We want to add a powered below-elbow prosthesis to our range: a left forearm and hand that the wearer opens and closes with muscle signals. Our dealers are limb-fitting workshops. They measure each wearer, adjust the arm and service it, so it has to come apart with ordinary hand tools. Count on 150 a year. Our reference wearer's stump ends 85 mm below the elbow's axis, and the wrist has to sit 240 mm below it. Leave the elbow free through 120°. The dealers stock skin electrodes of 27 x 18 x 9.5 mm, 45 mm wrist rings and hands with an M12 x 1.5 stud, and their gear is set up for 7.4 V, so stay with those.

One good pinch grip is enough: about 55 N at the fingertips, opening at least 90 mm, closing in 1.5 s or less. It must hold its grip with the power off and carry a 5 kg shopping bag in the bent fingers. If the battery dies, the wearer must be able to free the grip with the other hand, pushing no harder than 45 N and without undressing the hand. The other hand also sets the wrist, at least 90° each way from palm up. The dealer needs to adjust its stiffness from 0.5 to 1.5 N m without taking the arm apart.

It should pass for a hand at a glance, so keep it under 85 mm across the knuckles, and under 1.1 kg ready to wear. It will meet sweat, splashes and dirty tables, and the outer skin will need replacing now and then. A battery should last 16 hours with 500 grips and come out one-handed without tools, while a spare charges from 230 V mains. There should be an off switch that can be reached with the arm on.

**Design reasoning**

**What the grip asks of the drive**

The fingers pivot 91 mm beyond the wrist, and their cores' round tips are centred 68 mm from there. If the thumb stood still, a 90 mm opening would need the fingers to swing 83°. So the thumb moves too. A bronze link crosses from the fingers to the thumb's tail and turns it the other way. The fingers then swing 55° and the thumb about 41°. Their tips travel chords of 63 and 42 mm, which part them by about 100 mm.

Near the closed position the thumb turns 0.69 times as fast as the fingers. A 55 N pinch then takes 55 x (0.060 + 0.69 x 0.058) = 5.5 N m at the finger shaft.

Index and middle finger take the pinch, on milled aluminium cores. Ring and little finger are 2.5 mm spring wires clamped to the same shaft. They follow along and give way.

**One small motor and 1,287:1**

The motor is a bought coreless type, 17 x 26 mm, of 3 W. The board limits it to 1.15 A, which is about 8 mN m; at 1 A the half-open hand would pinch with only 49 N. I assume that the train passes 60%. The reduction has five steps: belt 1.5, friction planetary 13, toothed planetary 5.5, wheel 3 and sector 4, in all 1,287. That gives 0.008 x 0.6 x 1,287 = 6.2 N m. At 10,000 rpm the fingers turn 47°/s, so an empty hand closes in 1.2 s. With a fixed thumb, 83° would take 1.8 s.

Motor and planetary cartridge laid end to end would fill 49 mm of the palm before any gear or frame. I put them side by side across the palm and join them with a flat belt. The frame plates then stand 23 mm apart, and the drive measures 48 mm from guard to guard.

The first planetary stage runs on smooth rollers. Teeth for 13:1 inside a 17.3 mm ring would need a module of about 0.12 with a 12-tooth sun. The sun shaft is 1.44 mm thick and each roller must pass 12 mN m / 0.72 mm / 3 = 5.6 N. A thin ring, ground 0.07 mm small, presses each roller with about 100 N.

**Holding without current, and letting go**

A self-locking worm would hold the grip, but it wastes more than half of what goes in. Even with no other loss it leaves 0.008 x 0.5 x 1,287 = 5.1 N m, or 51 N of pinch. Instead, a needle lock sits between the two planetary stages. The motor's side pushes the needles free. Torque from the fingers wedges them at 9° against the housing, which needs a friction of tan 4.5° = 0.08.

A locked hand needs an overload path. The cartridge housing can turn in the frame, and a sprung pawl holds it in one of eight scallops. It rides out at about 0.8 N m, which the last two gear steps (12:1) make 10 N m at the fingers. A 5 kg bag at the very tips makes 49 N x 68 mm = 3.3 N m, so it stays.

The same pawl is the emergency release. A cross pin under the heel of the hand, on the little finger's side, has a cone that lifts the pawl when it is pushed 6 mm through the glove. The pawl then rests on the pin's cylindrical body, so the grip stays free while the sound hand opens the fingers. The pawl bears on the pin with 57 N at full lift. With a 23° cone and friction of 0.1, the push is 57 x (0.55 + 0.10) = 37 N. A push on the pin's tip sets the pawl again.

**The battery goes where the stump isn't**

The battery is 80 x 30 x 15 mm. In the hand it would take nearly all of the 91 mm between wrist and finger axis. Between stump and wrist there are 155 mm free, so the bay lies there, on the palm's side, where the wearer sees it.

The battery hooks under a lug and swings down onto a sprung latch, which one finger opens. A 1.2 mm silicone cap covers both, since splashes would otherwise reach the contacts. Its lip hooks 1 mm under the bay's flange, and a tab at the wrist end starts the peel. Two 750 mAh lithium cells in series give 7.4 V. A day takes 16 h x 20 mA = 320 mAh for the electronics and 500 x 2.4 s x 1.15 A = 383 mAh for the grips.

**A wrist held by friction**

The hand's M12 stud runs in two acetal friction cups in the 45 mm ring. Disc springs and a nut squeeze them with up to 560 N. At a friction of 0.15 that gives 2 x 0.15 x 560 N x 10.5 mm = 1.8 N m. With the glove's cuff rolled back, a 2 mm key reaches the nut's set screw through holes in shell and ring.

A pin stops the hand at 160° each way, so that the leads survive. They pass through the stud to a keyed 8-pole M8 connector: two poles for the battery and three for each electrode. Slack loops in the forearm take the twist.

**Shell, socket and straps**

Each arm has its own shape, so shell and socket are printed in PETG with 3 mm walls, and their fitting holes are drilled in jigs. With the forearm level, 5 kg puts 49 N x 180 mm = 9 N m on the shell at the bay's wrist end. The ring of wall is open there and has a section modulus of about 4,000 mm³, so it sees some 2 MPa, or about 6 at the window's corners; printed PETG bears 20 or more across its layers.

The electrodes snap in from the skin's side, so that the stump presses them home. Leather tabs hang loose on the elbow pivots and carry the cuff. Their eyes leave 15.4 x 2.5 mm of leather; half of 59 N on that is under 1 MPa.

**How the pieces are made at 150 a year**

- Frame, finger cores and hand base are milled or turned from aluminium 6061-T6. The finger and pinion shafts run in bought bushes.
- Gears are hobbed or broached, in 42CrMo4 but for the bronze planets. The friction stage's sun, rollers and ring are hardened 100Cr6.
- Bay, latch and belt guard are resin prints. Back cover and gear guard are PETG, and the battery case is flame-retardant ABS.
- Pads, inner hand, glove and bay cap are moulded silicone.
- Motor, capacitor, electrodes, connector, cells, charger and adapter are bought.

**Two skins and a switch**

A 2 mm inner hand keeps the 1.2 mm glove off the mechanism and seals in a groove of the hand base. The glove is bonded to nothing and rolls off. Rigid covers keep both skins out of belt, gears and board. The off switch lies in a 13 mm dish of the back cover: a fingertip reaches it through the glove, a flat table doesn't.

**Building and servicing it**

Latch and bay go into the shell first. Then the cartridge is built, then the frame round it, then pawl, gears, belt, guards and board. The hand is clamped in its ring and plugged in. Four screws under the cuff fix the ring in the shell. Socket, straps, inner hand, glove and bay cap follow. For service, the cuff is rolled back and the same four screws let the hand draw out and unplug.

**Check against the brief**

- Pinch 55 N: not shown yet. About 62 N nearly shut, but 49 x 1.15 = 56 N half open only if the train does pass 60%; at 58% it misses. Pinch and motor heat have to be tested, and if the pinch falls short the reduction must grow, which slows closing.
- Opening 90 mm: met, about 100 mm.
- Closing in 1.5 s: 1.2 s unloaded; to be tested against the stretch of the skins.
- Grip held without power: by the needle lock; to be tested in its grease.
- 5 kg: the lock and clutch hold it on paper. With the forearm level it puts over 6 N m across the wrist. The springs keep the joint flat only near their full setting (560 N x 14 mm = 7.8 N m). Set to 0.5 N m they press with 160 N, which holds only 2.2 N m, so a slack wrist tilts slightly until the stud bears on the cups' bores. That pressure on the acetal has to be worked out and tested, and may call for longer cups.
- Release under 45 N: 37 N calculated, which leaves 8 N for pressing in the skins; to be tested through both. If they take more, the pin needs a slimmer cone.
- Wrist 90° each way: the stops allow 160°, though not a full half turn. Beyond about 110° the twisted cuff draws the hand back unless it is rolled down. If that holds for 1.8 N m, a wrist set to 0.5 N m is drawn back from about 110° x 0.5 / 1.8 = 31°. So 90° is in doubt at any setting below about 1.5 N m and to be tested, and the cuff probably has to slide on the shell.
- Wrist stiffness 0.5 to 1.5 N m: met on paper, up to 1.8 N m at a friction of 0.15, adjusted with the arm assembled.
- Width under 85 mm: met, about 73 mm.
- Mass under 1.1 kg: likely, but open until an arm is weighed. The estimate is 0.96 kg plus about 45 g of battery, which leaves 9%.
- 16 hours and 500 grips: to be tested. A day takes 703 of 750 mAh, which leaves only 6% and rests on estimated currents. Cells that have lost a tenth with age would fall short, so unless the measured currents are lower, cells and bay must be larger.
- Likeness to a hand: to be judged on the finished glove.
- Service with hand tools: missed inside the hand. Hand, bay, socket and skins come apart, but the pressed shafts and the cartridge need a press. May the dealers swap the whole hand and send it to us for that work? If not, those fits must become screwed ones, which take more room, and that room has still to be found.
- Skin change and off switch: met by layout. Battery change: one finger opens the latch, but taking the bay's cap off and putting it back with the same hand is to be tested. Charging: at 0.25 A a pack takes a little over 3 hours. The charger is bought, but its pockets must be made for this pack.
- Elbow free through 120°: to be tested on the wearer.
- Stump, wrist position, electrodes, ring, stud and 7.4 V: met. The socket's inside ends 85 mm below the elbow's axis and the wrist lies at 241 mm; electrodes 27 x 18 x 9.5 mm, ring 45 mm, stud M12 x 1.5, cells 2 x 3.7 V.
- Splashes, sweat and dirt: to be tested. Inner hand, glove and the potted wrist socket seal the hand, and the soft cap closes the battery bay. Sweat can still pass the 0.3 mm gaps round the electrodes into the forearm; these need a seal.
- Sparks at the motor's brushes may disturb the electrodes, and a false signal could open the hand round a hot cup. So a 10 nF capacitor lies across the motor's tags. The board chops at 20 kHz, at which it takes only 10 nF x 7.4 V x 20 kHz = 1.5 mA. Interference with the electrodes must still be tested.

The model that follows doesn't have the screwed fits, the seals round the electrodes or the board's parts, the off switch among them. I won't release the arm until every test named above is passed, and the dealers may either swap whole hands or have the screwed fits.

design.py (build123d, millimetres) builds the pieces and their assembly, and ends with product, the parts list, where each made piece names the folder of its shop programs. Its other words: bodies: what moves as one, the first standing still; joins: how the copies of a body hold; joints: a tree, each at 0 in the pose drawn; holds_by: the pair that keeps a setting, or hand, or load; stops: copies that meet at the end of a range; loops: pins that close a linkage; couples: gears, screws, belts and cables; followers: pushed along until they touch; springs: their two ends; cables: drawn only; order: each copy with the way it comes from, and how far; show: about six seconds of the product at work; stands: false if it is held, hung or bolted down; slack: loose by nature, but captive; beside: lies by the product; planet: wheels on a carrier; slings: cloth or cord fast to two bodies; limbs: a latch, tab or flap that bends as part of its piece; yearly: how many are made in a year; spec: the ratings, loads, sizes and flows of such a product; drives: what moves each axis; tools: tool points with their payload. Part 1 of 4:

FILE: design.py
"""Myoelectric forearm prosthesis, left: socket, shell with battery bay, friction wrist, one-motor pinch hand in a silicone glove, and its kit.

x runs from the elbow to the fingertips and is 0 at the wrist's joint face, y toward the thumb, z up out of the palm.
"""

import math
from bisect import bisect
from functools import cache
from itertools import accumulate, pairwise

from build123d import *


def sind(angle):
    return math.sin(math.radians(angle))


def cosd(angle):
    return math.cos(math.radians(angle))


def polar(centre, radius, angle):
    return centre[0] + radius * cosd(angle), centre[1] + radius * sind(angle)


# ---------------------------------------------------------------- sizes: the skin
AXIS_Z = 34  # the wrist's axis above the table
# Rows: x, y from and to, z from and to, fullness above and below. Heights
FOREARM = ((-262, -48, 50.6, 5.5, 90.2, 2.1, 2.1), (-220, -47.5, 50.2, 5.5, 87.5, 2.1, 2.1), (-185, -46, 48.5, 5.5, 82.5, 2.3, 2.1), (-152, -43, 44, 5.5, 76.3, 3, 2.1),
           (-115, -37.5, 39.5, 5.5, 71.7, 3.3, 2.1), (-85, -32.5, 35.5, 5.5, 68.2, 3.6, 2), (-62, -28, 32, 6, 65.2, 3.8, 2), (-46, -26.5, 30, 6, 62.8, 3.4, 2),
           (-28, -27, 29.5, 6.5, 62, 2.3, 2), (-15, -27, 28, 7, 61.5, 2, 2), (-3, -25.6, 25.6, 8.4, 59.6, 2, 2), (16, -25.5, 25.5, 8.5, 59.5, 2, 2))
SOCKET = ((-268, -44.8, 47.4, 8.7, 87.2, 2.1, 2.1), (-230, -44.4, 47, 8.8, 84.9, 2.1, 2.1), (-213, -42, 44, 14.5, 78, 2.1, 2.1), (-196, -37, 39, 19.5, 70, 2.1, 2.1),
          (-178, -31, 33, 23, 63.5, 2.1, 2.1), (-166, -25, 27, 26, 58, 2, 2))
SOCKET_DOME = 13
PALM = ((3, -26.4, 26.4, 7.6, 60.4, 2, 2), (13, -26.5, 26.4, 7.6, 60.4, 2, 2), (23, -31, 25.3, 7.5, 59.3, 2.2, 2.2), (36, -35, 25.3, 6, 57, 2.4, 2.6), (56, -38.5, 25.4, 3.5, 52.5, 2.4, 2.9),
        (74, -41.5, 25.5, 1.5, 47, 2.2, 3), (86, -42, 26, 1.5, 42.5, 2.1, 3), (95, -40.5, 25.5, 4.5, 37.5, 2.2, 2.8), (101, -36, 24, 8.5, 31.5, 2.3, 2.5))
PALM_DOME = 5
# Rows: x, y, z of the centre line, half width, half height
INDEX = ((68, 12, 19, 6, 9), (88, 17, 17, 8, 13.5), (104, 18.2, 17.5, 8, 11.3), (122, 18.3, 20.5, 8, 9.6), (137, 17.8, 31.5, 7.5, 8.2), (147, 16.9, 44, 7.2, 7.3), (151, 16.2, 51, 6.9, 6.6))
MIDDLE = ((68, -1, 18, 6, 9), (88, 0.2, 15, 7.7, 14.8), (104, 1, 16.5, 7.8, 11.5), (122, 1.1, 19.5, 8, 9.8), (136, 0.6, 30.5, 7.7, 8.3), (145, -0.2, 43.5, 7.4, 7.4), (149, -0.6, 51, 7.1, 6.7))
RING = ((68, -15, 18, 6, 9), (87, -16, 15.5, 7.6, 14.3), (102, -16.1, 17.5, 8, 11.3), (120, -16.2, 20, 8.1, 9.4), (135, -16.3, 28, 7.6, 8), (144, -16, 37.5, 7.1, 7.1), (148, -15.6, 43, 6.7, 6.4))
LITTLE = ((66, -29, 22, 6, 8), (84, -32.6, 20, 8, 12.5), (98, -33.9, 20, 8.4, 10.3), (113, -34.5, 21.5, 8, 8.6), (127, -34, 26, 7.5, 7.5), (135, -32.5, 31, 7, 6.7), (139.5, -31.2, 34.5, 6.5, 6.1))
THUMB = ((17, 1, 37, 15, 15), (32, 2, 40.5, 20.5, 19), (50, 3, 45.5, 23.5, 21.5), (65, 5.5, 50.5, 23, 21.5), (76, 9.6, 55, 21.6, 19), (88, 12, 59, 15.5, 14.5),
         (100, 12.4, 62, 12, 11.3), (112, 12, 63.5, 11.3, 10.3), (127, 10.5, 63, 10.4, 9.2), (141.5, 9.7, 61, 8.7, 7.2))
DIGIT_FULL = 2.2
GLOVE_WALL = 1.2
INNER_HAND_WALL = 2
THENAR_BLEND = 11
CREASE_WIDE, CREASE_DEEP = 0.8, 0.3
CREASES = {INDEX: (122, 140), MIDDLE: (121, 139), RING: (120, 137), LITTLE: (120, 132)}  # x of each digit's joints
NAIL_PROUD = 0.35
WRIST_CREASES = (-1, 13)  # x
PALM_LINES = (((93, -10), (82, -16.5), (70, -20.7), (58, -20.6), (47, -16.7)), ((93, -16), (89.5, -23), (88.3, -31)))  # x, y
CUFF_EDGE = ((-66, 0), (-63, 36), (-53, 60), (-50, 70))  # x, z
CUFF_STRETCH = 0.15  # the cuff is cast so much smaller than the shell, a side
CUFF = tuple((x, *(round(v + way * (GLOVE_WALL - CUFF_STRETCH), 2) for v, way in zip(row, (-1, 1, -1, 1))), *row[4:]) for x, *row in FOREARM if -90 < x < 0)
INNER_HAND_START = 6
LIP_SQUEEZE = 0.5  # of the inner hand's lip in its groove, a side
PAD_START = 105.5  # x from which the digits are padded; the inner hand sleeves them up to here

# ---------------------------------------------------------------- sizes: socket, shell and straps
LAMINATE = 3
SHELL_END = -2
ELBOW = Location((-241, -1, 47.8), (20, 0, 0))  # its z is the axis of the strap pivots
SHELL_RIM = ((11, -62), (3, -45), (-4.5, -18), (-1, 9), (6, 26), (17, 42), (30, 62))  # in the elbow's frame
SOCKET_RIM = ((-6, -62), (-12.5, -45), (-18, -15), (-15.5, 10), (-6.5, 27), (6, 42), (22, 62))
BRIM_RADIUS, BRIM_FLARE = 12, 40  # the socket's brim turns away from the skin on this radius, through this angle, and ends in a full round
PIVOT_SEAT, PIVOT_SEAT_D = 44.5, 15  # the shell's flat ears, from the elbow's centre
SOCKET_SEATS = (35.5, 37.5)  # floors of the recesses for the pivot screws' heads, upper and lower
PIVOT_HEAD, SEAT_SINK, SEAT_BLEND = (9, 0.9), 1, 20  # the head lies under a flat that runs out into the socket's wall at this angle
COLLAR_X, COLLAR_PLAY = (-167, -163.5), 0.15
COLLAR_HOLES, COLLAR_HOLE = ((1, 66), (1, 17.5)), 9  # y, z, for the electrodes' leads
LEATHER, STRAP_WIDE = 2.5, 21
TAB_PITCH, TAB_EYE, TAB_PLAY = 38, 5.6, 0.5  # the tabs hang loose on their pivots
TAB_SWING, STRAP_HEADING = 14, 61
# The strap as it lies, from the upper rivet to its tail and to the lower rivet: flat run, slant of the fold, angle, inner radius
STRAP_FRONT = ((11, -41, -53, 24), (14, -10, -45, 12), (8, -39, 217, 3), (32, -33, 49, 13))
STRAP_RUN, STRAP_LEAN, STRAP_KNEES = 14.5, 10, (8, 3)  # on its way down to the lower tab
STRAP_DROP = (2 * (PIVOT_SEAT - LEATHER) - STRAP_KNEES[0] * (1 + sind(STRAP_LEAN)) - STRAP_KNEES[1] * (1 - sind(STRAP_LEAN))) / cosd(STRAP_LEAN)
LOWER_RIVET = STRAP_RUN + (STRAP_KNEES[0] - STRAP_KNEES[1]) * cosd(STRAP_LEAN) - STRAP_DROP * sind(STRAP_LEAN)  # beyond the second fold, and 116 from the upper rivet
STRAP_BACK = ((STRAP_RUN, 0, -90 - STRAP_LEAN, STRAP_KNEES[0]), (STRAP_DROP, 0, STRAP_LEAN - 90, STRAP_KNEES[1]), (LOWER_RIVET + 4, 0, -55, 3))
STRAP_TAIL, STRAP_END, STUD_IN_TAIL = 9, 19, 25
# The cuff lies open. Buttoned above the elbow's knuckles, it is 241 or 252 round inside. Both rivets then lie in the closed loop, 168 or 161 degrees apart
STRAP_EYES, EYE_SLIT = (130, 141), (5.5, 0.8)  # along the strap from the upper rivet
POST_D, POST_LONG, POST_HEAD, POST_DOME = 4.5, 4.5, 8, 2.4  # M3 binding post
POST_HOLE = POST_D + 0.2  # drilled in shell and socket
PIVOT_POSTS = [PIVOT_SEAT + LEATHER + TAB_PLAY - seat for seat in SOCKET_SEATS]  # their barrels pass through tab, shell and socket, and take the screws' pull
STUD_TAPPED = 4.1
ELECTRODE = (27, 18, 9.5)
ELECTRODE_LEG = (2, 4, 5.5)  # rubber: diameter, length, height over the skin
LEG_THROAT = 1.4
ELECTRODE_PLAY, ELECTRODE_FRAME, GAIN_X = 0.3, 2.5, -6  # its gain adjuster lies at this x
ELECTRODE_BRIDGE = (-10, 6, 1.6)  # from, to, thickness; it backs the electrode against the stump
ELECTRODE_PLUG, ELECTRODE_PLUG_AT = (4, 6, 5.5), (9, 0, 6.5)  # three poles, keyed
ELECTRODES = (Location((-190, 1, 64.3), (0, 20, 0)), Location((-190, 1, 24), (180, 11, 0)))  # over flexors and extensors

# ---------------------------------------------------------------- sizes: battery and bay
BATTERY = (80, 30, 15)
CASE_CORNER, CASE_EDGE, CASE_SPLIT = 2.5, 0.8, 7
CASE_WALL, CASE_FLOOR, WELL_FLOOR = 2.2, 1.6, 1.2  # lid and sides, under the cells, under the contacts
LAP_X, LAP_THICK, LAP_DEEP, LAP_PLAY = (-35, 25), 1, 3, 0.15  # the lid's lips are bonded in rebates of the base
CELL = (60, 25, 5)
CELL_X = -7
GUARD = (2.4, 24, 10)  # protection board
GUARD_X = 27
BLADE_PITCH, BLADE_THICK, BLADE_SLOT = 11, 0.8, (5.4, 1.3)
SLOT_LEAD_IN, BLADE_SHANK = 0.35, 3
END_SLOT, END_SLOT_TO, END_LEAD_IN = (4.1, 6.2), 5.6, 0.5  # from and to off the middle, height; for the charger's blades
CONTACT_POST = (8.6, 10.2, 3.6)  # from and to off the middle, width; it pinches a contact's foot against the lid
BLADE_LONG, BLADE_HIGH, NOSE_WIDE, NOSE_HIGH = 4, 5, 4, 3  # heights over the bay's floor
PLUNGER, PLUNGER_X, PLUNGER_HIGH, PLUNGER_EARS = 5.4, 35, 4.5, 7
PLUNGER_TRAVEL = 4.8  # the nose's height, and what it rises as the latch is pulled
PLUNGER_SEATS = (1, 11.2)  # heights of its spring's ends
HOOK_WIDE, HOOK_DEEP, HOOK_HIGH, HOOK_PLAY = 17, 1.6, 2, 0.35
HOOK_RAKE = math.tan(math.radians(15))  # hook and ledge are undercut, so that a pull on the battery draws the latch shut
LUG_WIDE, LUG_DEEP, LUG_Z = 9.5, 1.2, (5, 6.5)  # heights over the bay's floor
LUG_NOTCH = 11.3
CONTACT_WIDE, CONTACT_THICK = 3, 0.3
CONTACT_BENDS = ((5, 0, 78, 0.6), (8.1, 0, 52, 1))
CONTACT_END, CONTACT_Y, CONTACT_Z = 1.7, 13, BATTERY[2] - CASE_WALL
BAY = Location((-100, 1, 72.9), (0, 6.7, 0))  # the middle of the flange's top
FLANGE = (105, 44, 2.5)
FLANGE_CORNER = 6
CAP_WALL, CAP_LIP, CAP_ROOM, CAP_TAB = 1.2, 1, 6.8, (8, 16, 2)  # the lip's width and height, the room over the flange for battery and latch, the tab's length, width and thickness
POCKET_FROM, POCKET_TO, POCKET_WIDE, POCKET_DEEP = -43.5, 45, 30.6, 10
POCKET_LEAD_IN, LATCH_PLAY = 0.5, 0.15
TUB_WALL = 1.6
BAY_SCREWS, BAY_SCREW_HEAD, INSERT_HOLE = (98.4, 30), 3.8, (3.1, 5.5)
LATCH_FACE = 37.5  # the battery's end lies here
LATCH_PIVOT = (39.4, -10.2)  # x, z in the bay's frame
LATCH_WIDE, LATCH_THICK, LATCH_STUB, LATCH_OVER_STUBS = 15, 2.6, 3.2, 22
LATCH_FOOT = (29, 44.2, 4.5)  # from, to, depth under the floor
TOE_DROP = 2.1  # the toe rises 1.8 as the latch is pulled, and must not lift the battery against the hook
NOSE_X = LATCH_FACE - BATTERY[0] / 2 + PLUNGER_X
LATCH_SWING = 10  # draws the hook back 2.3, of which 1.4 lie over the battery
LATCH_SPRING_Z, LATCH_SPRING_SEAT = -3.5, 43.9
BATTERIES = (Location((-196.4, -110.1, BATTERY[2]), (180, 0, -16.8)), Location((-144.4, -130.7, 0), (0, 0, -122.2)))
CHARGER = Location((-171, -216.6, 0), (0, 0, -9))
ADAPTER = Location((-56.2, -101.2, 0), (0, 0, -37.3))
DC_PLUG = Location((-54.3, -87.8, 4.75), (0, 0, -119)) * Location((11, 0, 0), (0, 90, 0))
HANK = Location((-79.5, -198, 8), (0, 0, 18))
CHARGER_SECTIONS = ((0, 48.5, 25), (22, 49, 23))  # z, half length, half width
CHARGER_SOCKET = (-0.7, 14, 11)  # its floor
CHARGER_COVER = 2.5  # from the edge
CHARGER_RIM, CHARGER_POCKET, POCKET_PLAY = (3, 1), 18, 0.25  # the rim's width and height, the pockets' depth; on the face that it lies on
CHARGER_POCKETS = [Location((side * 18.5, 3, 0), (0, 0, -7 * side)) for side in (-1, 1)]
CHARGER_BLADE = (1.7, 5, 7.8)  # from and to over the battery's underside, length
CHARGER_BLADE_THICK, CHARGER_BEVEL = 1.5, 2.6  # its tip passes 0.8 inside the contact's knee, and the battery floats 0.25
CHARGER_SCREWS = 21  # apart, in each pocket's floor
ADAPTER_SIZE, ADAPTER_SEAM, ADAPTER_GRIP = (71, 46.5, 44), 15, (25.5, 17)
ADAPTER_SCREWS = (8.5, 61)  # x, on the plug's side
CORD_GUARD = Location((ADAPTER_SIZE[0], 12, ADAPTER_SIZE[2] / 2), (0, 90, 0))
MAINS_X, MAINS_NOSE, MAINS_PITCH, MAINS_PIN, MAINS_SLEEVE = 31.5, 16, 19, 4.8, 9

# ---------------------------------------------------------------- sizes: wrist, all
RING_D, RING_LONG, RING_FLANGE_D, RING_WEB, RING_RECESS = 45, 21, 50.2, 7, 36  # the adult 45 mm wrist ring
RING_SEAT = RING_D + 0.1  # bored in the shell
RING_SCREW_X, RING_SCREW_ANGLES, RING_SCREW_HOLE, RING_SCREW_TOP = -12.5, (0, 90, 180, 270), 3.4, 26.4  # countersunk under the cuff, they clamp the shell on the ring
SINK_OVER = 1.8  # the shell's curved face lies less than this over their heads
CUP_D, CUP_SLEEVE_D, CUP_FLANGE, CUP_LONG = 30, 15, 1, 4.3
STUD_D, STUD_THREAD, STUD_LONG, STUD_FLAT, CABLE_BORE = 12, 1.5, 21, 5, 7  # M12 x 1.5 hand stud
WRIST_GAP = 0.5
STUD_END = WRIST_GAP - STUD_LONG
CONNECTOR_D, CONNECTOR_THREAD, CONNECTOR_LONG, CONNECTOR_NOSE, WRIST_PLUG_LONG = 8, 1, 6, 6, 26  # M8 x 1 panel socket in the stud's end
CONNECTOR_COLLAR = (10, 2)
KEYED_WASHER = (28, 1.5)
DISC_SPRING = (25, 12.2, 0.9, 1.3)
# The stop saves the leads. The glove's cuff twists with the hand, and draws it back from beyond about 110 degrees unless the cuff is rolled down
WRIST_TURN, WRIST_STOP_R, WRIST_STOP_WIDE, WRIST_STOP_DEEP = 160, 18, 3.2, 2.5
BASE_COLLAR, BASE_GROOVE, BASE_BEAD = (50, INNER_HAND_START), (42, 9.5), (45.6, 12)  # diameter, x to which it reaches
TONGUE_END, TONGUE_HIGH, LUG_THICK, TONGUE_ROOF = 26.5, 27, 5.5, 4.2
HORN_TOP, CHANNEL_WIDE, CHANNEL_FLOOR = 52, 17, 44.5  # two horns keep the skin off the pawl's tail, which lies in the channel between them
WEB_BACK = -WRIST_GAP - RING_WEB
WASHER_X = WEB_BACK - CUP_FLANGE - KEYED_WASHER[1]
NUT_X, NUT_D, NUT_THICK = WASHER_X - 2 * DISC_SPRING[3], 28, 6
# With the cuff rolled back, a 2 mm key passes through shell and ring, frees the nut's set screw and holds the nut while the hand is turned
SET_SCREW_D, SET_SCREW_X, KEY_HOLE, KEY_HOLE_ANGLES = 4, NUT_X - NUT_THICK / 2, 4.5, (135, 315)

# ---------------------------------------------------------------- sizes: hand mechanism, all. Points are x, z
PLATE = 5
BELT_SIDE, GEAR_SIDE = 10.5, -12.5  # y of the plates' inner faces
MIDDLE_Y = (BELT_SIDE + GEAR_SIDE) / 2
# Gears: module, teeth, shift
SECTOR, PINION = (0.8, 40, -0.4), (0.8, 10, 0.4)
WHEEL, DRIVE_PINION = (0.6, 42, -0.3), (0.6, 14, 0.3)
SUN, PLANET, ANNULUS = (0.3, 12, 0.25), (0.3, 21, -0.25), (0.3, 54, -0.25)
BACKLASH = 0.08  # of the module


def apart(a, b):
    return a[0] * (a[1] + b[1]) / 2


def tip_d(gear):
    return gear[0] * (gear[1] + 2 + 2 * gear[2])


def meshed(gear, turn, other, toward):
    """How far the other wheel, which lies toward that angle, is turned when its teeth stand in this one's gaps."""
    return toward + 180 + 180 / other[1] - (turn - toward) * gear[1] / other[1]


FINGER_AT, THUMB_AT = (91, 18), (82, 57)
TO_PINION, TO_CARTRIDGE, TO_MOTOR, BELT_CENTRES = 160, 150, 192, 21.5
PINION_AT = polar(FINGER_AT, apart(SECTOR, PINION), TO_PINION)
CARTRIDGE_AT = polar(PINION_AT, apart(WHEEL, DRIVE_PINION), TO_CARTRIDGE)
MOTOR_AT = polar(CARTRIDGE_AT, BELT_CENTRES, TO_MOTOR)
PINION_TURN = meshed(SECTOR, TO_PINION, PINION, TO_PINION)
CARRIER_TURN = meshed(WHEEL, PINION_TURN, DRIVE_PINION, TO_CARTRIDGE)
FINGER_SWING = 55  # the tips part 100
STOP_SEAT_R, STOP_NOSE_R, STOP_NOSE_ANGLE = 2.2, 1.2, 232  # the belt plate's shoulder for the tie pin
SECTOR_SPAN = (-13.5, 64.5)
FINGER_BACK, FINGER_FRONT = [(0, 0, 6.5), (26, 11, 14.5), (34, 16.5, 14), (59.6, 33.2, 2)], (22, 33.2, -26)  # circles round a finger, from its pivot; its tip lies under the pinch
FINGER_HOLES = ((17.5, 1.2, 5), (25, 2, 5), (32.2, 3.8, 5), (38.7, 8, 4), (44, 13, 3), (48, 18.3, 3), (52, 23.5, 2), (56, 28.5, 2))
THUMB_HOLES = ((11.5, 3, 3), (19, 4.7, 3), (27.5, 6, 3), (35, 6.4, 3), (42.5, 6.1, 3), (49, 5.5, 3), (55, 4.7, 3))
PIN_D, JOURNAL_D, BUSH_D, SEAT_D = 4, 5, 7, 6
LEAD_IN = 0.3
SINK_D = 6.8  # for the head of an ISO 10642 M3
PRESS, PLAY = 0.02, 0.04  # a pressed shaft is so much over its hole, a running one so much under
INPUT_BEARING_FIT = 0.006  # k5 and M7
BORE_PRESS = 0.03  # of what is pressed into the cartridge's housing
BEARING_684 = (4, 9, 4, 5.6, 5.95)  # bore, outside, width, over the inner ring, inside the outer
CLIP_GROOVE, CLIP_WIDE, CLIP_END = 3.2, 0.7, 1.2  # DIN 6799 3.2
RELEASE_GROOVE, RELEASE_GROOVE_WIDE = 4, 0.75  # DIN 6799 4
WHEEL_FLAT, DRIVE_FLAT, SUN_FLAT, MOTOR_FLAT, FLAT_PLAY = 1.9, 1.5, 1.1, 0.75, 0.02
PINION_WIDE, DRIVE_PINION_WIDE = 8, 4.6
CRANK_R, CRANK_ANGLE, TAIL_R, TAIL_ANGLE, TIE_R = 9.5, 72, 12.5, 208, 8.5
CRANK, TAIL = polar((0, 0), CRANK_R, CRANK_ANGLE), polar((0, 0), TAIL_R, TAIL_ANGLE)
CRANK_AT, TAIL_AT = polar(FINGER_AT, CRANK_R, CRANK_ANGLE), polar(THUMB_AT, TAIL_R, TAIL_ANGLE)
LINK_LONG, LINK_THICK = math.dist(CRANK_AT, TAIL_AT), 2.5
FINGER_THICK, THUMB_THICK, SECTOR_THICK, CHEEK_THICK, WHEEL_THICK = 4.5, 5, 6, 4, 4
INDEX_Y, THUMB_Y, LINK_Y, FINGER_Y, CHEEK_Y, WHEEL_Y = 20.3, 10.3, 5.1, 2.4, 2.1, -18.3  # each piece's face on the thumb's side
SECTOR_Y = FINGER_Y - FINGER_THICK
WIRE_D, WIRE_Y = 2.5, (-19.9, -33.5)  # ring and little finger; the tail of each is hooked toward the other, and clamped on a flat of the finger shaft
HOOK_RADIUS, HOOK_TAIL, WIRE_RUN, WIRE_BEND, WIRE_RADIUS, WIRE_TIPS = 3.5, 5, 25, 37.5, 12, (25, 17)
WIRE_FLAT, WIRE_FLAT_Y, FINGER_SHAFT_END = 1, -17.8, -35.6
CLAMP_X, CLAMP_WIDE, CLAMP_THICK, CLAMP_GAP, CLAMP_Y = (-3, 5.5), 17.5, 5, 0.1, sum(WIRE_Y) / 2
POSTS = ((73, 37), (65, 58.5))
POST_R, CHEEK_BOSS, CRANK_LOBE = 3.6, 4.5, 4.3
WHEEL_HOLES = (7.3, 5, 5.5)  # radius, count, diameter
SPACER_LONG = CHEEK_Y - CHEEK_THICK - GEAR_SIDE
BASE_SCREWS = ((18, AXIS_Z - 7.5), (18, AXIS_Z + 7.5))
MOTOR = (17, 26)  # diameter, length
MOTOR_SHAFT, MOTOR_PILOT, MOTOR_HOLE, MOTOR_SCREW_R, MOTOR_SCREW_SINK = 2, 6, 17.8, 6, 2.3
MOTOR_SCREWS = [polar(MOTOR_AT, MOTOR_SCREW_R, TO_MOTOR + a) for a in (90, 270)]
MOTOR_PULLEY_D, DRIVEN_PULLEY_D, BELT_THICK, BELT_WIDE = 7, 10.7, 0.4, 2.5
PULLEY_Y, PULLEY_RIM, PULLEY_FLANGE = 16, 0.5, 0.8
BELT_GUARD_WALL, GUARD_PLAY, GUARD_EAR = 1.2, 0.6, 2.8
BELT_GUARD_SCREWS = [polar(polar(CARTRIDGE_AT, 10, TO_MOTOR), 10, TO_MOTOR + a) for a in (90, 270)]
GEAR_GUARD_SCREWS = [polar(CARTRIDGE_AT, 10, TO_CARTRIDGE + 180 + a) for a in (80, -80)]
HOOD, HOOD_FROM = ((77, -24), (84, -24), (91, -12), (91, SECTOR_Y), (77, SECTOR_Y)), 30  # x, y; the gear guard's hood lies above this z, over the sector's teeth while the hand is open
# The cartridge, measured along it from its belt end
CARTRIDGE_Y, CARTRIDGE_D, CARTRIDGE_LONG = BELT_SIDE - 0.1, 22, 22.8
COVER_FLANGE, COVER_THICK, COVER_JOURNAL, CARTRIDGE_BORE = 1, 3, 12, 20
SUN_SHAFT_D, ROLLER_D, ROLLER_WIDE, ROLLER_PIN = 1.44, 7.92, 3.9, 3
ROLLER_R, RACE_D = (SUN_SHAFT_D + ROLLER_D) / 2, SUN_SHAFT_D + 2 * ROLLER_D
# The thin race floats, and is ground this much small. Sprung over the rollers it presses each with about 100 N, 1400 MPa on the sun; 6 N of traction are needed
RACE_SPRUNG, RACE_OUTSIDE, RACE_PLAY = 0.07, 18.8, 0.05
RACE_TAB, RACE_TAB_LONG = 3, 1.2  # two tabs take its torque into the input cover
LOCK_FROM, LOCK_TO, LOCK_BORE = 7.2, 13.4, 15
DRIVER_THICK, CAM_THICK, SHIM = 2, 4, 0.5
NEEDLE_D, NEEDLE_LONG, NEEDLE_ANGLE, WEDGE_ANGLE = 2.5, 3.8, 30, 9  # packed with traction grease of friction 0.11; the wedge needs 0.08
NEEDLE_R = (LOCK_BORE - NEEDLE_D) / 2 - 0.01
CLAW_FROM, CLAW_R, CLAW_KEY, CAM_SLOT = 43.5, 5.7, 2.8, 3.6
PLANET_FROM, PLANET_WIDE, CARRIER_THICK = 14, 3.5, 2.15
PLANET_R, PLANET_BORE = apart(SUN, PLANET), 2.53
ROLLER_ANGLES, PLANET_ANGLES = (90, 210, 330), (0, 120, 240)
NEEDLE_ANGLES = (NEEDLE_ANGLE, -NEEDLE_ANGLE, 180 + NEEDLE_ANGLE, 180 - NEEDLE_ANGLE)
RAMP = NEEDLE_R * cosd(WEDGE_ANGLE) - NEEDLE_D / 2
CAM_FROM, CAM_FLAT, CAM_BORE, SUN_PILOT, PLANET_PIN = LOCK_FROM + DRIVER_THICK + 0.1, 4.9, 3, 2, 2.5
LOCK_SPRING_X, LOCK_SPRING_LONG = 5.9, 2 * NEEDLE_R * sind(NEEDLE_ANGLE) - NEEDLE_D
CARRIER_FROM, CARRIER_D = PLANET_FROM + PLANET_WIDE + 0.1, 14.6
OUTPUT_COVER_FROM = CARTRIDGE_LONG - COVER_THICK
DRIVE_PINION_FROM = CARTRIDGE_Y - WHEEL_Y - (DRIVE_PINION_WIDE - WHEEL_THICK) / 2
# The overload clutch: the pawl's round nose lies in one of the housing's scallops, and rides out at 0.8 N m, which is 10 N m at the fingers and 1.5 times the motor's grip
SCALLOPS, SCALLOP_D, SCALLOP_WIDE, SCALLOP_DEEP = 8, 6, 3.4, 1.4
SCALLOP_R = (CARTRIDGE_D + SCALLOP_D) / 2 - SCALLOP_DEEP
PAWL_ARM, PAWL_Y, PAWL_THICK, PAWL_BOSS, PAWL_PIN, PAWL_EYE = 11.7, -0.3, 3, 3.2, 3, 3.1
PAWL_AT = (CARTRIDGE_AT[0] - PAWL_ARM, CARTRIDGE_AT[1] + SCALLOP_R)
PAWL_SEAT, PAWL_TAIL, PAWL_SWING = 3.2, 28.5, 9.1
PAWL_SPRING_X, PAWL_SPRING_SEAT = 22, 39  # 19 N at rest, 32 N with the pawl lifted
# The release pin's cone slides through an eye of the pawl, and lifts it 7.8 degrees, of which 6.6 clear the scallop. The pawl then rests on the pin's body, and holds it there
RELEASE_ARM, RELEASE_EYE_ANGLE, RELEASE_ANGLE, RELEASE_EYE, RELEASE_BOSS = 13.2, 185.5, 194.5, 7.5, 5.3
RELEASE_AT = polar(PAWL_AT, RELEASE_ARM, RELEASE_ANGLE)
RELEASE_D, RELEASE_NECK, RELEASE_HEAD, RELEASE_CONE, RELEASE_STROKE = 7, 3, (9, 1.5), 4.7, 6
BOARD_Z, BOARD_THICK = 17, 1  # it lies on the plates' dorsal edges
BOARD_X = (23, 66)
COVER_SCREWS = ((62, GEAR_SIDE - PLATE / 2), (46, BELT_SIDE + PLATE / 2), (62, BELT_SIDE + PLATE / 2))  # x, y; through back cover and board
BOARD_SCREWS = ((27, GEAR_SIDE - PLATE / 2), *COVER_SCREWS)
BOARD_PLUGS = {"battery": (27.6, -9), "extensor": (27.6, -2.3), "flexor": (27.6, 5), "motor": (50, -14.3)}  # x, y
MOTOR_POLE = 1.8  # off its plug's middle: the motor takes the outer two of four poles, the battery's plug has two and each electrode's three
SHIELD_WALL, SHIELD_UNDER = 1.6, GLOVE_WALL + INNER_HAND_WALL + 0.15  # of back cover and gear guard; they lie this far under the skin
BACK_X, BACK_NOSE, BACK_BOSS, BACK_EAR, LANE_FLOOR = (32, 84), (70, 10.6), 3.4, 1.2, 6.1  # the back cover is solid from the nose's x on, up to its z
# The latching push switch lies in a dish of the back cover: a fingertip reaches its button, a table doesn't, and the dish's floor ends its 1.5 of stroke
SWITCH_AT, SWITCH_WIDE, SWITCH_HIGH, SWITCH_STROKE, SWITCH_DISH = (62.8, -3), 5.8, 9.3, 1.5, 13
# Springs: wire, outside diameter, active coils, free length
LOCK_SPRING, PAWL_SPRING, LATCH_SPRING, PLUNGER_SPRING = (0.2, 1.8, 6, 4.8), (0.8, 7, 4.5, 15), (0.4, 3.6, 3, 5.2), (0.3, 3.4, 10, 14)


# ---------------------------------------------------------------- sculpted forms


def eased(rows, steps):
    """Rows at even steps along the first column, on curves that pass through the given ones and never overshoot them."""
    rates = [[(v - u) / (b[0] - a[0]) for u, v in zip(a, b)] for a, b in pairwise(rows)]
    slopes = [rates[0], *([2 * p * q / (p + q) if p * q > 0 else 0 for p, q in zip(a, b)] for a, b in pairwise(rates)), rates[-1]]
    out = []
    for i in range(steps + 1):
        s = rows[0][0] + (rows[-1][0] - rows[0][0]) * i / steps
        k = min(bisect([r[0] for r in rows], s), len(rows) - 1) - 1
        h = rows[k + 1][0] - rows[k][0]
        t = (s - rows[k][0]) / h
        out.append([(1 + 2 * t) * (1 - t) ** 2 * a + t * (1 - t) ** 2 * h * p + t * t * (3 - 2 * t) * b + t * t * (t - 1) * h * q
                    for a, b, p, q in zip(rows[k], rows[k + 1], slopes[k], slopes[k + 1])])
    return out


def between(rows, s):
    """The row at s of the first column, on the straight line between its neighbours."""
    k = min(bisect([r[0] for r in rows], s), len(rows) - 1)
    t = (s - rows[k - 1][0]) / (rows[k][0] - rows[k - 1][0])
    return [a + t * (b - a) for a, b in zip(rows[k - 1], rows[k])]


def oval_points(plane, wide, high, full_above=2, full_below=2):
    """Twenty points round a section of these half sizes. Fullness 2 is an ellipse, 4 nearly square."""
    points = []
    for k in range(20):
        u, v = sind(18 * k), -cosd(18 * k)
        n = full_above if v > 0 else full_below
        r = (abs(u) ** n + abs(v) ** n) ** (-1 / n)
        points.append(plane.from_local_coords((wide * r * u, high * r * v)))
    return points


def closed(points):
    return Wire([Edge.make_spline(points, periodic=True, parameters=list(range(len(points) + 1)))])


def oval(*sizes):
    return closed(oval_points(*sizes))


def domed(plane, wide, high, depth, *full):
    """The sections that close a body beyond this plane."""
    return [oval(plane.offset(depth * sind(a)), wide * cosd(a), high * cosd(a), *full) for a in (20, 38, 54, 68, 78, 86)]


def ovals(rows, wall, step):
    """Plane, half sizes and fullness of the sections through rows (x, y0, y1, z0, z1, fullness above, below); with a wall, of the room inside."""
    fine, sizes = eased(rows, max(20, round((rows[-1][0] - rows[0][0]) / step))), []
    for k, row in enumerate(fine):
        a, b = fine[max(k - 1, 0)], fine[min(k + 1, len(fine) - 1)]
        y0, y1, z0, z1 = (row[i] + (1 if i % 2 else -1) * wall * math.hypot(1, (b[i] - a[i]) / (b[0] - a[0])) for i in range(1, 5))
        sizes.append((Plane.YZ.offset(row[0]).shift_origin((row[0], (y0 + y1) / 2, (z0 + z1) / 2)), (y1 - y0) / 2, (z1 - z0) / 2, *row[5:]))
    return sizes


@cache
def trunk(rows, wall=0.0, dome=0.0, step=8):
    """A smooth solid along x through these rows."""
    sizes = ovals(rows, wall, step)
    return Solid.make_loft([oval(*size) for size in sizes] + (domed(*sizes[-1][:3], dome - wall, *sizes[-1][3:]) if dome else []))


@cache
def stations(rows):
    """Planes square to a digit's centre line, each with the digit's half width and half height there."""
    run = [0, *accumulate(math.dist(a[:3], b[:3]) for a, b in pairwise(rows))]
    fine = eased([(s, *r) for s, r in zip(run, rows)], round(run[-1] / 5))
    out = []
    for k, row in enumerate(fine):
        way = Vector(*fine[min(k + 2, len(fine) - 1)][1:4]) - Vector(*fine[max(k - 2, 0)][1:4])
        out.append((Plane(Vector(*row[1:4]), x_dir=Vector(0, 0, 1).cross(way), z_dir=way), *row[4:]))
    return out


def station(rows, x):
    return min(stations(rows), key=lambda s: abs(s[0].origin.X - x))


@cache
def digit(rows, wall=0.0):
    """A finger or thumb through rows (x, y, z, half width, half height), with a round tip."""
    sections = [oval(plane, wide - wall, high - wall, DIGIT_FULL, DIGIT_FULL) for plane, wide, high in stations(rows)]
    plane, wide, high = stations(rows)[-1]
    return Solid.make_loft(sections + domed(plane, wide - wall, high - wall, high - wall + 0.5, DIGIT_FULL, DIGIT_FULL))


def prism(points, reach=80):
    """All that lies behind an outline of x, z points, seen from the side."""
    with BuildPart() as solid:
        with BuildSketch(Plane.XZ):
            Polygon(*points, align=None)
        extrude(amount=reach, both=True)
    return solid.part


def beyond_rim(rim):
    """All that lies on the elbow's side of a trim line."""
    with BuildPart() as solid:
        with BuildSketch(Plane(ELBOW)):
            with BuildLine():
                Spline(*rim)
                Polyline(rim[-1], (-60, rim[-1][1]), (-60, rim[0][1]), rim[0])
            make_face()
        extrude(amount=70, both=True)
    return solid.part


# ---------------------------------------------------------------- outlines, gears, turned and bent shapes
UP, DOWN = (Align.CENTER, Align.CENTER, Align.MIN), (Align.CENTER, Align.CENTER, Align.MAX)
TAPER = 0  # in place of a step's diameter: a cone from the step before to the next


def block(x0, x1, y0, y1, z0, z1):
    return Solid.make_box(x1 - x0, y1 - y0, z1 - z0, Plane((x0, y0, z0)))


def rod(d, z0, z1, at=(0, 0)):
    return Solid.make_cylinder(d / 2, z1 - z0, Plane((*at, z0)))


def lobes(circles):
    """The outline that a cord takes anticlockwise round circles (x, y, radius); a negative radius is a hollow, 0 a corner."""
    runs = []
    for (x0, y0, r0), (x1, y1, r1) in zip(circles, circles[1:] + circles[:1]):
        out = math.degrees(math.atan2(y1 - y0, x1 - x0) - math.asin((r1 - r0) / math.hypot(x1 - x0, y1 - y0))) - 90
        runs.append((polar((x0, y0), r0, out), polar((x1, y1), r1, out), out))
    edges = []
    for (x, y, r), (_, arrives, came), (leaves, goes_to, goes) in zip(circles, runs[-1:] + runs, runs):
        if r:
            sweep = (goes - came) % 360 - 360 * (r < 0)
            edges.append(Edge.make_three_point_arc(arrives, polar((x, y), r, came + sweep / 2), leaves))
        edges.append(Edge.make_line(leaves, goes_to))
    return Face(Wire(edges))


def toothed(gear, addendum=1, dedendum=1.25, thinner=BACKLASH):
    """An involute wheel, 20 degrees, with a tooth on +x."""
    module, teeth, shift = gear
    pitch = module * teeth / 2
    base, tip, root = pitch * cosd(20), pitch + module * (addendum + shift), pitch - module * (dedendum - shift)

    def half(r):
        involute = lambda a: math.tan(a) - a
        on_pitch = (math.pi / 2 + 2 * shift * math.tan(math.radians(20)) - thinner) / teeth
        return math.degrees(on_pitch + involute(math.radians(20)) - involute(math.acos(min(base / r, 1))))

    foot, edges = max(base, root), []
    radii = (foot, foot + 0.4 * (tip - foot), tip)
    for k in range(teeth):
        at = lambda r, side, k=k: polar((0, 0), r, 360 * k / teeth + side * half(r))
        edges += [Edge.make_three_point_arc(*(at(r, side) for r in radii)) for side in (-1, 1)]
        edges += [Edge.make_line(at(root, side), at(foot, side)) for side in (-1, 1) if foot > root]
        edges.append(Edge.make_three_point_arc(at(tip, -1), at(tip, 0), at(tip, 1)))
        edges.append(Edge.make_three_point_arc(at(root, 1), polar((0, 0), root, 360 * (k + 0.5) / teeth), at(root, -1, k + 1)))
    return Face(Wire(edges))


def flatted(d, flat):
    """A round with a flat on +x, this far from its centre."""
    half = math.sqrt(d * d / 4 - flat * flat)
    return Face(Wire([Edge.make_three_point_arc((flat, half), (-d / 2, 0), (flat, -half)), Edge.make_line((flat, -half), (flat, half))]))


def profile(steps, edge=0.3, bore=False):
    """The line (radius, z) of steps (diameter, z to which it reaches), which follow the z at which they start.

    Outer corners are chamfered, but for those of a cone or a clip's groove."""
    start, *steps = steps
    way, line = (-1 if bore else 1), []
    for k, (d, end) in enumerate(steps):
        before, after = (way * (d - steps[i][0]) / 2 if 0 <= i < len(steps) else 9 for i in (k - 1, k + 1))
        for z, drop, toward in ((start, before, 1), (end, after, -1)):
            size = min(edge, (end - start) / 4)
            plain = drop < 9 and steps[k - toward][0] in (TAPER, CLIP_GROOVE, RELEASE_GROOVE)
            corner = [(d / 2 - way * size, z), (d / 2, z + toward * size)] if size and drop > size + 0.1 and not plain else [(d / 2, z)]
            line += corner[::toward] if d != TAPER else []
        start = end
    return line


def section(outside, bore=None, edge=0.3):
    """Half of a turned piece, cut along its axis."""
    line = profile(outside, edge)
    back = profile(bore, edge, True)[::-1] if bore else [(0, line[-1][1]), (0, line[0][1])]
    return Face(Wire.make_polygon([(r, 0, z) for r, z in line + back]))


def turned(outside, bore=None, edge=0.3):
    with BuildPart() as piece:
        revolve(section(outside, bore, edge), Axis.Z)
    return piece.part


def neutral(radius, thick):
    return 0.38 if radius <= thick else 0.43 if radius <= 3 * thick else 0.5


def folds(bends, thick, way=1):
    """Follows a strip along +x or -x through its bends (flat run, slant, angle, inner radius).

    Gives where each flat run lies and at what x of the blank it starts, and for each bend its cross lines (place, x, slant)."""
    place, x, flats, bent = Location(), 0, [], []
    for run, slant, angle, radius in bends:
        flats.append((place, x))
        x += way * run
        length = abs(math.radians(angle)) * (radius + neutral(radius, thick) * thick)
        onward = way * Vector(cosd(slant), -sind(slant), 0)
        centre = Pos(x, 0, thick + radius if angle > 0 else -radius)
        count = math.ceil(abs(angle) / 12) + 1
        lines = [(place * centre * Location((0, 0, 0), (-way * sind(slant), -way * cosd(slant), 0), angle * k / count) * centre.inverse() * Pos(-onward * length * k / count),
                  x + way * length * k / count / cosd(slant), slant) for k in range(count + 1)]
        bent.append(lines)
        place, x, _ = lines[-1]
    return flats + [(place, x)], bent


def strip(bends, last_run, wide, thick, way=1):
    """The solids of that strip, from x = 0 to the end of its last run."""
    def cross(place, x, slant):
        lean = math.tan(math.radians(slant))
        return Wire.make_polygon([(place * Pos(x + y * lean, y, z)).position for y, z in ((-wide / 2, 0), (wide / 2, 0), (wide / 2, thick), (-wide / 2, thick))])

    flats, bent = folds(bends, thick, way)
    lines = [(Location(), 0, 0), *(line for lines in bent for line in (lines[0], lines[-1])), (flats[-1][0], flats[-1][1] + way * last_run, 0)]
    runs = [Solid.make_loft([cross(*a), cross(*b)], ruled=True) for a, b in zip(lines[::2], lines[1::2])]
    return runs + [Solid.make_loft([cross(*line) for line in lines]) for lines in bent]


# ---------------------------------------------------------------- glove, inner hand and pads
FINGERS = (INDEX, MIDDLE, RING, LITTLE)


@cache
def hand_form(wall=0.0):
    """Cuff, palm and thumb, blended at the ball of the thumb."""
    palm, thumb = trunk(CUFF + PALM, wall, PALM_DOME, 5), digit(THUMB, wall)
    both = palm.fuse(thumb)
    return both.fillet(THENAR_BLEND + wall, new_edges(palm, thumb, combined=both))


def skin_marks(rows, back):
    """A digit's nail, and the creases on the inside of its joints. back: 1 if its back looks up, -1 if down."""
    plane, wide, high = stations(rows)[-1]
    with BuildPart() as nail:
        with BuildSketch(Plane(plane.from_local_coords((0, back * high / 3, -0.42 * wide)), x_dir=plane.z_dir, z_dir=back * plane.y_dir)):
            RectangleRounded(1.75 * wide, 1.3 * wide, 0.55 * wide)
        extrude(amount=high + 3)
        add(digit(rows, -NAIL_PROUD), mode=Mode.INTERSECT)
    creases = []
    for x in CREASES.get(rows, ()):
        plane, wide, high = station(rows, x)
        with BuildPart() as crease:
            with BuildSketch(plane.offset(1)):
                with Locations((0, -back * (1 + high))):
                    Rectangle(3 * wide, 2 * high)
            extrude(amount=CREASE_WIDE)
            add(digit(rows, CREASE_DEEP), mode=Mode.SUBTRACT)
        creases.append(crease.part)
    return nail.part, creases


def marked(rows, back):
    nail, creases = skin_marks(rows, back)
    return digit(rows).fuse(nail).cut(*creases)


def skin_between(outside, inside):
    """The wall between two forms, one within the other, that both end in one flat face at the cuff."""
    (outer_end, *outer), (inner_end, *inner) = (form.faces().sort_by(lambda f: f.bounding_box(optimal=False).max.X) for form in (outside, inside))
    return Solid(Shell([*outer, *inner, Face(outer_end.outer_wire(), [inner_end.outer_wire()])]))


def palm_creases():
    """The creases across the wrist and the lines of the palm."""
    walls = [block(x, x + CREASE_WIDE, -40, 40, AXIS_Z + 5, 70) for x in WRIST_CREASES]
    for line in PALM_LINES:
        with BuildPart() as wall:
            with BuildSketch(Plane.XY.offset(AXIS_Z)):
                with BuildLine():
                    Spline(*line)
                trace(line_width=CREASE_WIDE)
            extrude(amount=26, dir=(0, 0, 1))
        walls.append(wall.part)
    return [wall.cut(hand_form(CREASE_DEEP)) for wall in walls]


@cache
def glove_outside():
    return hand_form().cut(*palm_creases()).fuse(skin_marks(THUMB, 1)[0], *(marked(rows, -1) for rows in FINGERS))


@cache
def hand_room(wall):
    """What lies this far under the skin."""
    return hand_form(wall).fuse(*(digit(rows, wall) for rows in FINGERS))


def pedestal(grown=0.0):
    """The flat seat that the shell raises for the bay's flange."""
    with BuildPart() as seat:
        with BuildSketch(Plane(BAY).offset(-FLANGE[2])):
            RectangleRounded(FLANGE[0] - 0.6 + 2 * grown, FLANGE[1] - 0.6 + 2 * grown, FLANGE_CORNER - 0.3 + grown)
        extrude(amount=-9)
        if grown:
            extrude(seat.faces().sort_by(Axis.Z)[-1], amount=5)
    return seat.part


def cuff_trim():
    """What is cut off the cuff, at the bay."""
    start = CUFF[0][0] - 1
    return [prism((*CUFF_EDGE, (start, CUFF_EDGE[-1][1]), (start, 0))), pedestal(0.4)]


def make_glove():
    """One skin from the fingertips to the bay. It is rolled on, and rolls off again for a new one."""
    with BuildPart() as glove:
        add(skin_between(glove_outside(), hand_room(GLOVE_WALL)))
        add(cuff_trim(), mode=Mode.SUBTRACT)
    return glove.part


def inner_hand_lip():
    """Stretched into the base's groove, where it seals."""
    lip = turned((INNER_HAND_START, (BASE_COLLAR[0] - 2, BASE_GROOVE[1])), (INNER_HAND_START, (BASE_GROOVE[0] - 2 * LIP_SQUEEZE, BASE_GROOVE[1])), edge=0)
    return Location((0, 0, AXIS_Z), (0, 90, 0)) * lip


def inner_hand_ends():
    """What lies behind its lip, and beyond the roots of the digits."""
    return [block(CUFF[0][0] - 1, INNER_HAND_START, -50, 50, -5, 85), block(PAD_START - 0.2, 170, -50, 50, -5, 85)]


def make_inner_hand():
    """Keeps the glove off the mechanism."""
    with BuildPart() as shell:
        add(skin_between(hand_room(GLOVE_WALL), hand_room(GLOVE_WALL + INNER_HAND_WALL)))
        add(inner_hand_ends(), mode=Mode.SUBTRACT)
        add(inner_hand_lip())
    return shell.part


def pad_outside(rows):
    """It fills the glove's finger."""
    return digit(rows, GLOVE_WALL).cut(block(0, PAD_START, -50, 50, -5, 85))


# ---------------------------------------------------------------- socket, shell and straps
def both_pivots():
    return ELBOW, ELBOW * Rot(180, 0, 0)


def bay_screws(z):
    return [(x * BAY_SCREWS[0] / 2, y * BAY_SCREWS[1] / 2, z) for x in (-1, 1) for y in (-1, 1)]


def round_wrist(x, angle, radius):
    """A place at this radius and angle from the top; z points outward."""
    return Location((x, 0, AXIS_Z), (angle, 0, 0)) * Pos(0, 0, radius)


def ring_screws():
    return [round_wrist(RING_SCREW_X, angle, RING_SCREW_TOP) for angle in RING_SCREW_ANGLES]

def make_shell():
    with BuildPart() as shell:
        add(trunk(FOREARM))
        add([beyond_rim(SHELL_RIM), block(SHELL_END, 20, -40, 40, 0, 70)], mode=Mode.SUBTRACT)
        add(pedestal())
        add([place * rod(PIVOT_SEAT_D, PIVOT_SEAT - 6, PIVOT_SEAT) for place in both_pivots()])
        room = trunk(FOREARM, LAMINATE).cut(block(-RING_LONG, 20, -40, 40, 0, 70))
        add(room.cut(*(BAY * rod(7, -9, 0, at[:2]) for at in bay_screws(0))), mode=Mode.SUBTRACT)
        with BuildSketch(Plane.YZ):  # seat of the wrist ring
            with Locations((0, AXIS_Z)):
                Circle(RING_SEAT / 2)
        extrude(amount=-RING_LONG - 1, mode=Mode.SUBTRACT)
        with Locations([place * Pos(0, 0, SINK_OVER) for place in ring_screws()]):
            CounterSinkHole(RING_SCREW_HOLE / 2, SINK_D / 2 + SINK_OVER, 8, 90)
        add([round_wrist(SET_SCREW_X, angle, RING_D / 2) * rod(KEY_HOLE, -1, 8) for angle in KEY_HOLE_ANGLES], mode=Mode.SUBTRACT)
        with BuildSketch(Plane(BAY)):  # window for the tub
            with Locations(((POCKET_FROM + POCKET_TO) / 2, 0)):
                RectangleRounded(POCKET_TO - POCKET_FROM + 2 * TUB_WALL + 0.5, POCKET_WIDE + 2 * TUB_WALL + 0.5, 3.8)
        extrude(amount=-POCKET_DEEP - 4, mode=Mode.SUBTRACT)
        add([BAY * rod(INSERT_HOLE[0], -FLANGE[2] - INSERT_HOLE[1], 0, at[:2]) for at in bay_screws(0)], mode=Mode.SUBTRACT)  # for bonded M2 inserts
        add(ELBOW * rod(POST_HOLE, -50, 50), mode=Mode.SUBTRACT)
    return shell.part


def pivot_land(seat):
    """The flat in which a pivot screw's head is sunk, and its run-out."""
    flat_r, rise = PIVOT_HEAD[0] / 2 + 1, 2.4
    return Solid.make_cone(flat_r, flat_r + rise / math.tan(math.radians(SEAT_BLEND)), rise, Plane((0, 0, seat - SEAT_SINK)))


def brim_arcs():
    """The flare on the skin's side, the round edge and the flare outside. Points: how far toward the elbow, and how far out from the inner wall."""
    centre, edge_r, flare = (0, BRIM_RADIUS), LAMINATE / 2, [BRIM_FLARE * k / 4 - 90 for k in range(5)]
    edge = polar(centre, BRIM_RADIUS - edge_r, flare[-1])
    return [polar(centre, BRIM_RADIUS, a) for a in flare], [polar(edge, edge_r, flare[-1] + 30 * k) for k in range(7)], [polar(centre, BRIM_RADIUS - LAMINATE, a) for a in flare]


def socket_wall():
    """Two cups, one within the other, joined by the brim, which follows the trim line."""
    inside, outside = (ovals(SOCKET, wall, 2) for wall in (LAMINATE, 0))
    inner_lines, outer_lines = (list(zip(*(map(tuple, oval_points(*size)) for size in sizes))) for sizes in (inside, outside))
    trim, brim, end = eased([point[::-1] for point in SOCKET_RIM], 60), brim_arcs(), SOCKET[-1][0]
    across_elbow = [Plane(ELBOW).to_local_coords(Vector(between(line, ELBOW.position.X))).Y for line in outer_lines]
    starts = [ELBOW.position.X + between(trim, y)[1] + max(brim[1])[0] for y in across_elbow]

    def ring(places, out):
        walls = [(Vector(between(inner, x)), Vector(between(outer, x))) for inner, outer, x in zip(inner_lines, outer_lines, places)]
        return closed([a + (b - a) * out / LAMINATE for a, b in walls])

    faces = [Shell.make_loft([ring([x - along for x in starts], out) for along, out in arc]).face() for arc in brim]
    for sizes, wall in ((inside, LAMINATE), (outside, 0)):
        rings = [ring([x + (end - x) * (k / 24) ** 1.5 for x in starts], LAMINATE - wall) for k in range(25)] + domed(*sizes[-1][:3], SOCKET_DOME - wall, *sizes[-1][3:])
        faces += [Shell.make_loft(rings).face(), Face(rings[-1])]
    return Solid(Shell(faces))


def electrode_frame():
    """Stands round an electrode's window, roofs the seats of its legs and bridges its back."""
    long, wide, high = ELECTRODE
    x0, x1, thick = ELECTRODE_BRIDGE
    with BuildPart() as frame:
        with BuildSketch(Plane.YZ.offset(x0)):
            Rectangle(wide + 2 * ELECTRODE_FRAME, high + ELECTRODE_PLAY + thick, align=(Align.CENTER, Align.MIN))
        extrude(amount=x1 - x0)
        chamfer(frame.edges().filter_by(Axis.X).group_by(Axis.Z)[-1], thick)
        with BuildSketch(Plane.XY.offset(ELECTRODE_LEG[2] + LAMINATE)):
            RectangleRounded(long + 2 * ELECTRODE_LEG[1] + 3, wide + 2 * ELECTRODE_FRAME, 5)
        extrude(amount=-high - LAMINATE)
    return frame.part


def make_socket():
    long, wide, high = ELECTRODE
    leg_d, leg_long, leg_z = ELECTRODE_LEG
    core = trunk(SOCKET, LAMINATE / 2, SOCKET_DOME)
    with BuildPart() as socket:
        add(trunk(FOREARM, LAMINATE + COLLAR_PLAY))
        add(block(*COLLAR_X, -60, 60, 0, 100), mode=Mode.INTERSECT)
        with BuildSketch(Plane.YZ.offset(COLLAR_X[0])):
            with Locations(COLLAR_HOLES):
                Circle(COLLAR_HOLE / 2)
        extrude(amount=COLLAR_X[1] - COLLAR_X[0], mode=Mode.SUBTRACT)
        add([place * electrode_frame() for place in ELECTRODES])
        add(core, mode=Mode.SUBTRACT)
        add(socket_wall())
        add([core.intersect(place * pivot_land(seat)).solid() for place, seat in zip(both_pivots(), SOCKET_SEATS)])
        for place in ELECTRODES:
            with BuildSketch(Plane(place).offset(-3)):
                RectangleRounded(long + 2 * ELECTRODE_PLAY, wide + 2 * ELECTRODE_PLAY, 3 + ELECTRODE_PLAY)
            extrude(amount=high + ELECTRODE_PLAY + 3, mode=Mode.SUBTRACT)
            with BuildSketch(Plane(place * Location((0, 0, leg_z), (0, 90, 0)))):  # its legs snap in from the skin's side, so that the stump presses them into their seats
                Circle(leg_d / 2)
                Rectangle(high, LEG_THROAT, align=(Align.MIN, Align.CENTER))
            extrude(amount=long / 2 + leg_long + ELECTRODE_PLAY, both=True, mode=Mode.SUBTRACT)
            add(place * rod(4, high, high + 3, (GAIN_X, 0)), mode=Mode.SUBTRACT)
        for place, seat in zip(both_pivots(), SOCKET_SEATS):
            add([place * rod(PIVOT_HEAD[0] + 0.3, seat - 3, seat), place * rod(POST_HOLE, seat, 50)], mode=Mode.SUBTRACT)
    return socket.part


def make_electrode():
    long, wide, high = ELECTRODE
    leg_d, leg_long, leg_z = ELECTRODE_LEG
    with BuildPart() as electrode:
        with BuildSketch():
            RectangleRounded(long, wide, 3)
        extrude(amount=high)
        fillet(electrode.edges().group_by(Axis.Z)[-1], 1.5)
        with Locations((0, 0, leg_z)):
            Cylinder(leg_d / 2, long + 2 * leg_long, rotation=(0, 90, 0))
        with Locations((GAIN_X, 0, high)):
            Hole(2, 0.6)
        add(Pos(*ELECTRODE_PLUG_AT) * make_electrode_plug(), mode=Mode.SUBTRACT)
    return electrode.part


def make_electrode_plug():
    with BuildPart() as plug:
        Box(*ELECTRODE_PLUG, align=UP)
        chamfer(plug.edges().filter_by(Axis.Z).group_by(Axis.X)[0], 1)  # its key
    return plug.part


def make_electrode_contact():
    with BuildPart() as contact:
        with BuildSketch():
            RectangleRounded(4.5, 13, 1.5)
        extrude(amount=-0.8)
    return contact.part


def make_side_tab():
    with BuildPart() as tab:
        with BuildSketch():
            with Locations((-TAB_PITCH / 2, 0)):
                SlotCenterToCenter(TAB_PITCH, STRAP_WIDE)
            Circle(TAB_EYE / 2, mode=Mode.SUBTRACT)
            with Locations((-TAB_PITCH, 0)):
                Circle(POST_D / 2 + 0.1, mode=Mode.SUBTRACT)
        extrude(amount=LEATHER)
    return tab.part


def strap_holes():
    """The place of the flat run, the x in the blank and the diameter of: upper rivet, lower rivet, stud, eyes."""
    front, back = folds(STRAP_FRONT, LEATHER)[0], folds(STRAP_BACK, LEATHER, -1)[0]
    return [(Location(), 0, POST_D + 0.2), (back[2][0], back[2][1] - LOWER_RIVET, POST_D + 0.2), (front[3][0], front[3][1] + STUD_IN_TAIL, 3.2),
            *((back[-1][0], -eye, POST_D) for eye in STRAP_EYES)]


def eye_slits():
    """The place of the flat run, and the slit that leads from each eye toward the strap's middle."""
    return [(place, Pos(x + EYE_SLIT[0] / 2, 0) * SlotOverall(*EYE_SLIT)) for place, x, _ in strap_holes()[-len(STRAP_EYES):]]


def make_cuff_strap():
    ends, slits = [(STRAP_FRONT, STRAP_TAIL, 1), (STRAP_BACK, STRAP_END, -1)], eye_slits()
    with BuildPart() as strap:
        for bends, last_run, way in ends:
            add(strip(bends, last_run, STRAP_WIDE, LEATHER, way))
            place, x = folds(bends, LEATHER, way)[0][-1]
            with BuildSketch(Plane(place * Pos(x + way * last_run, 0, 0))):
                Circle(STRAP_WIDE / 2)
                split(bisect_by=Plane.YZ, keep=Keep.TOP if way > 0 else Keep.BOTTOM)
            extrude(amount=LEATHER)
        add([place * rod(d, -0.5, LEATHER + 0.5, (x, 0)) for place, x, d in strap_holes()], mode=Mode.SUBTRACT)
        for place, slit in slits:
            extrude(place * slit, LEATHER + 0.5, both=True, mode=Mode.SUBTRACT)
    return strap.part


def binding_post(long):
    with BuildPart() as post:
        with BuildSketch(Plane.XZ):
            with BuildLine():
                Polyline((0, POST_DOME), (0, 0.8), (1.5, 0.8), (1.5, -long), (POST_D / 2, -long), (POST_D / 2, 0), (POST_HEAD / 2, 0))
                TangentArc((0, POST_DOME), (POST_HEAD / 2, 0), tangent=(1, 0))
            make_face()
        revolve(axis=Axis.Z)
    return post.part


def make_binding_post():
    return binding_post(POST_LONG)


def make_upper_pivot_post():
    return binding_post(PIVOT_POSTS[0])


def make_lower_pivot_post():
    return binding_post(PIVOT_POSTS[1])


def make_pivot_screw():
    with BuildPart() as screw:
        Cylinder(PIVOT_HEAD[0] / 2, PIVOT_HEAD[1], align=UP)
        fillet(screw.edges().group_by(Axis.Z)[-1], 0.5)
        Cylinder(1.5, 6, align=DOWN)
        add(hex_socket(1.5, PIVOT_HEAD[1], 1.8), mode=Mode.SUBTRACT)
    return screw.part


def make_button_stud():
    with BuildPart() as stud:
        revolve(section((0, (7, 0.6), (4.4, 3.3), (6, 5)), edge=0), Axis.Z)
        fillet(stud.edges().group_by(Axis.Z)[-1], 1.3)
        add([rod(3, 0, STUD_TAPPED), block(-4, 4, -0.35, 0.35, STUD_TAPPED + 0.3, 5)], mode=Mode.SUBTRACT)
    return stud.part


def make_slotted_screw(long):
    with BuildPart() as screw:
        Cylinder(3.6, 1.5, align=UP)
        fillet(screw.edges().group_by(Axis.Z)[-1], 1.2)
        Cylinder(1.5, long, align=DOWN)
        with Locations((0, 0, 0.6)):
            Box(8, 0.8, 2, align=UP, mode=Mode.SUBTRACT)
    return screw.part
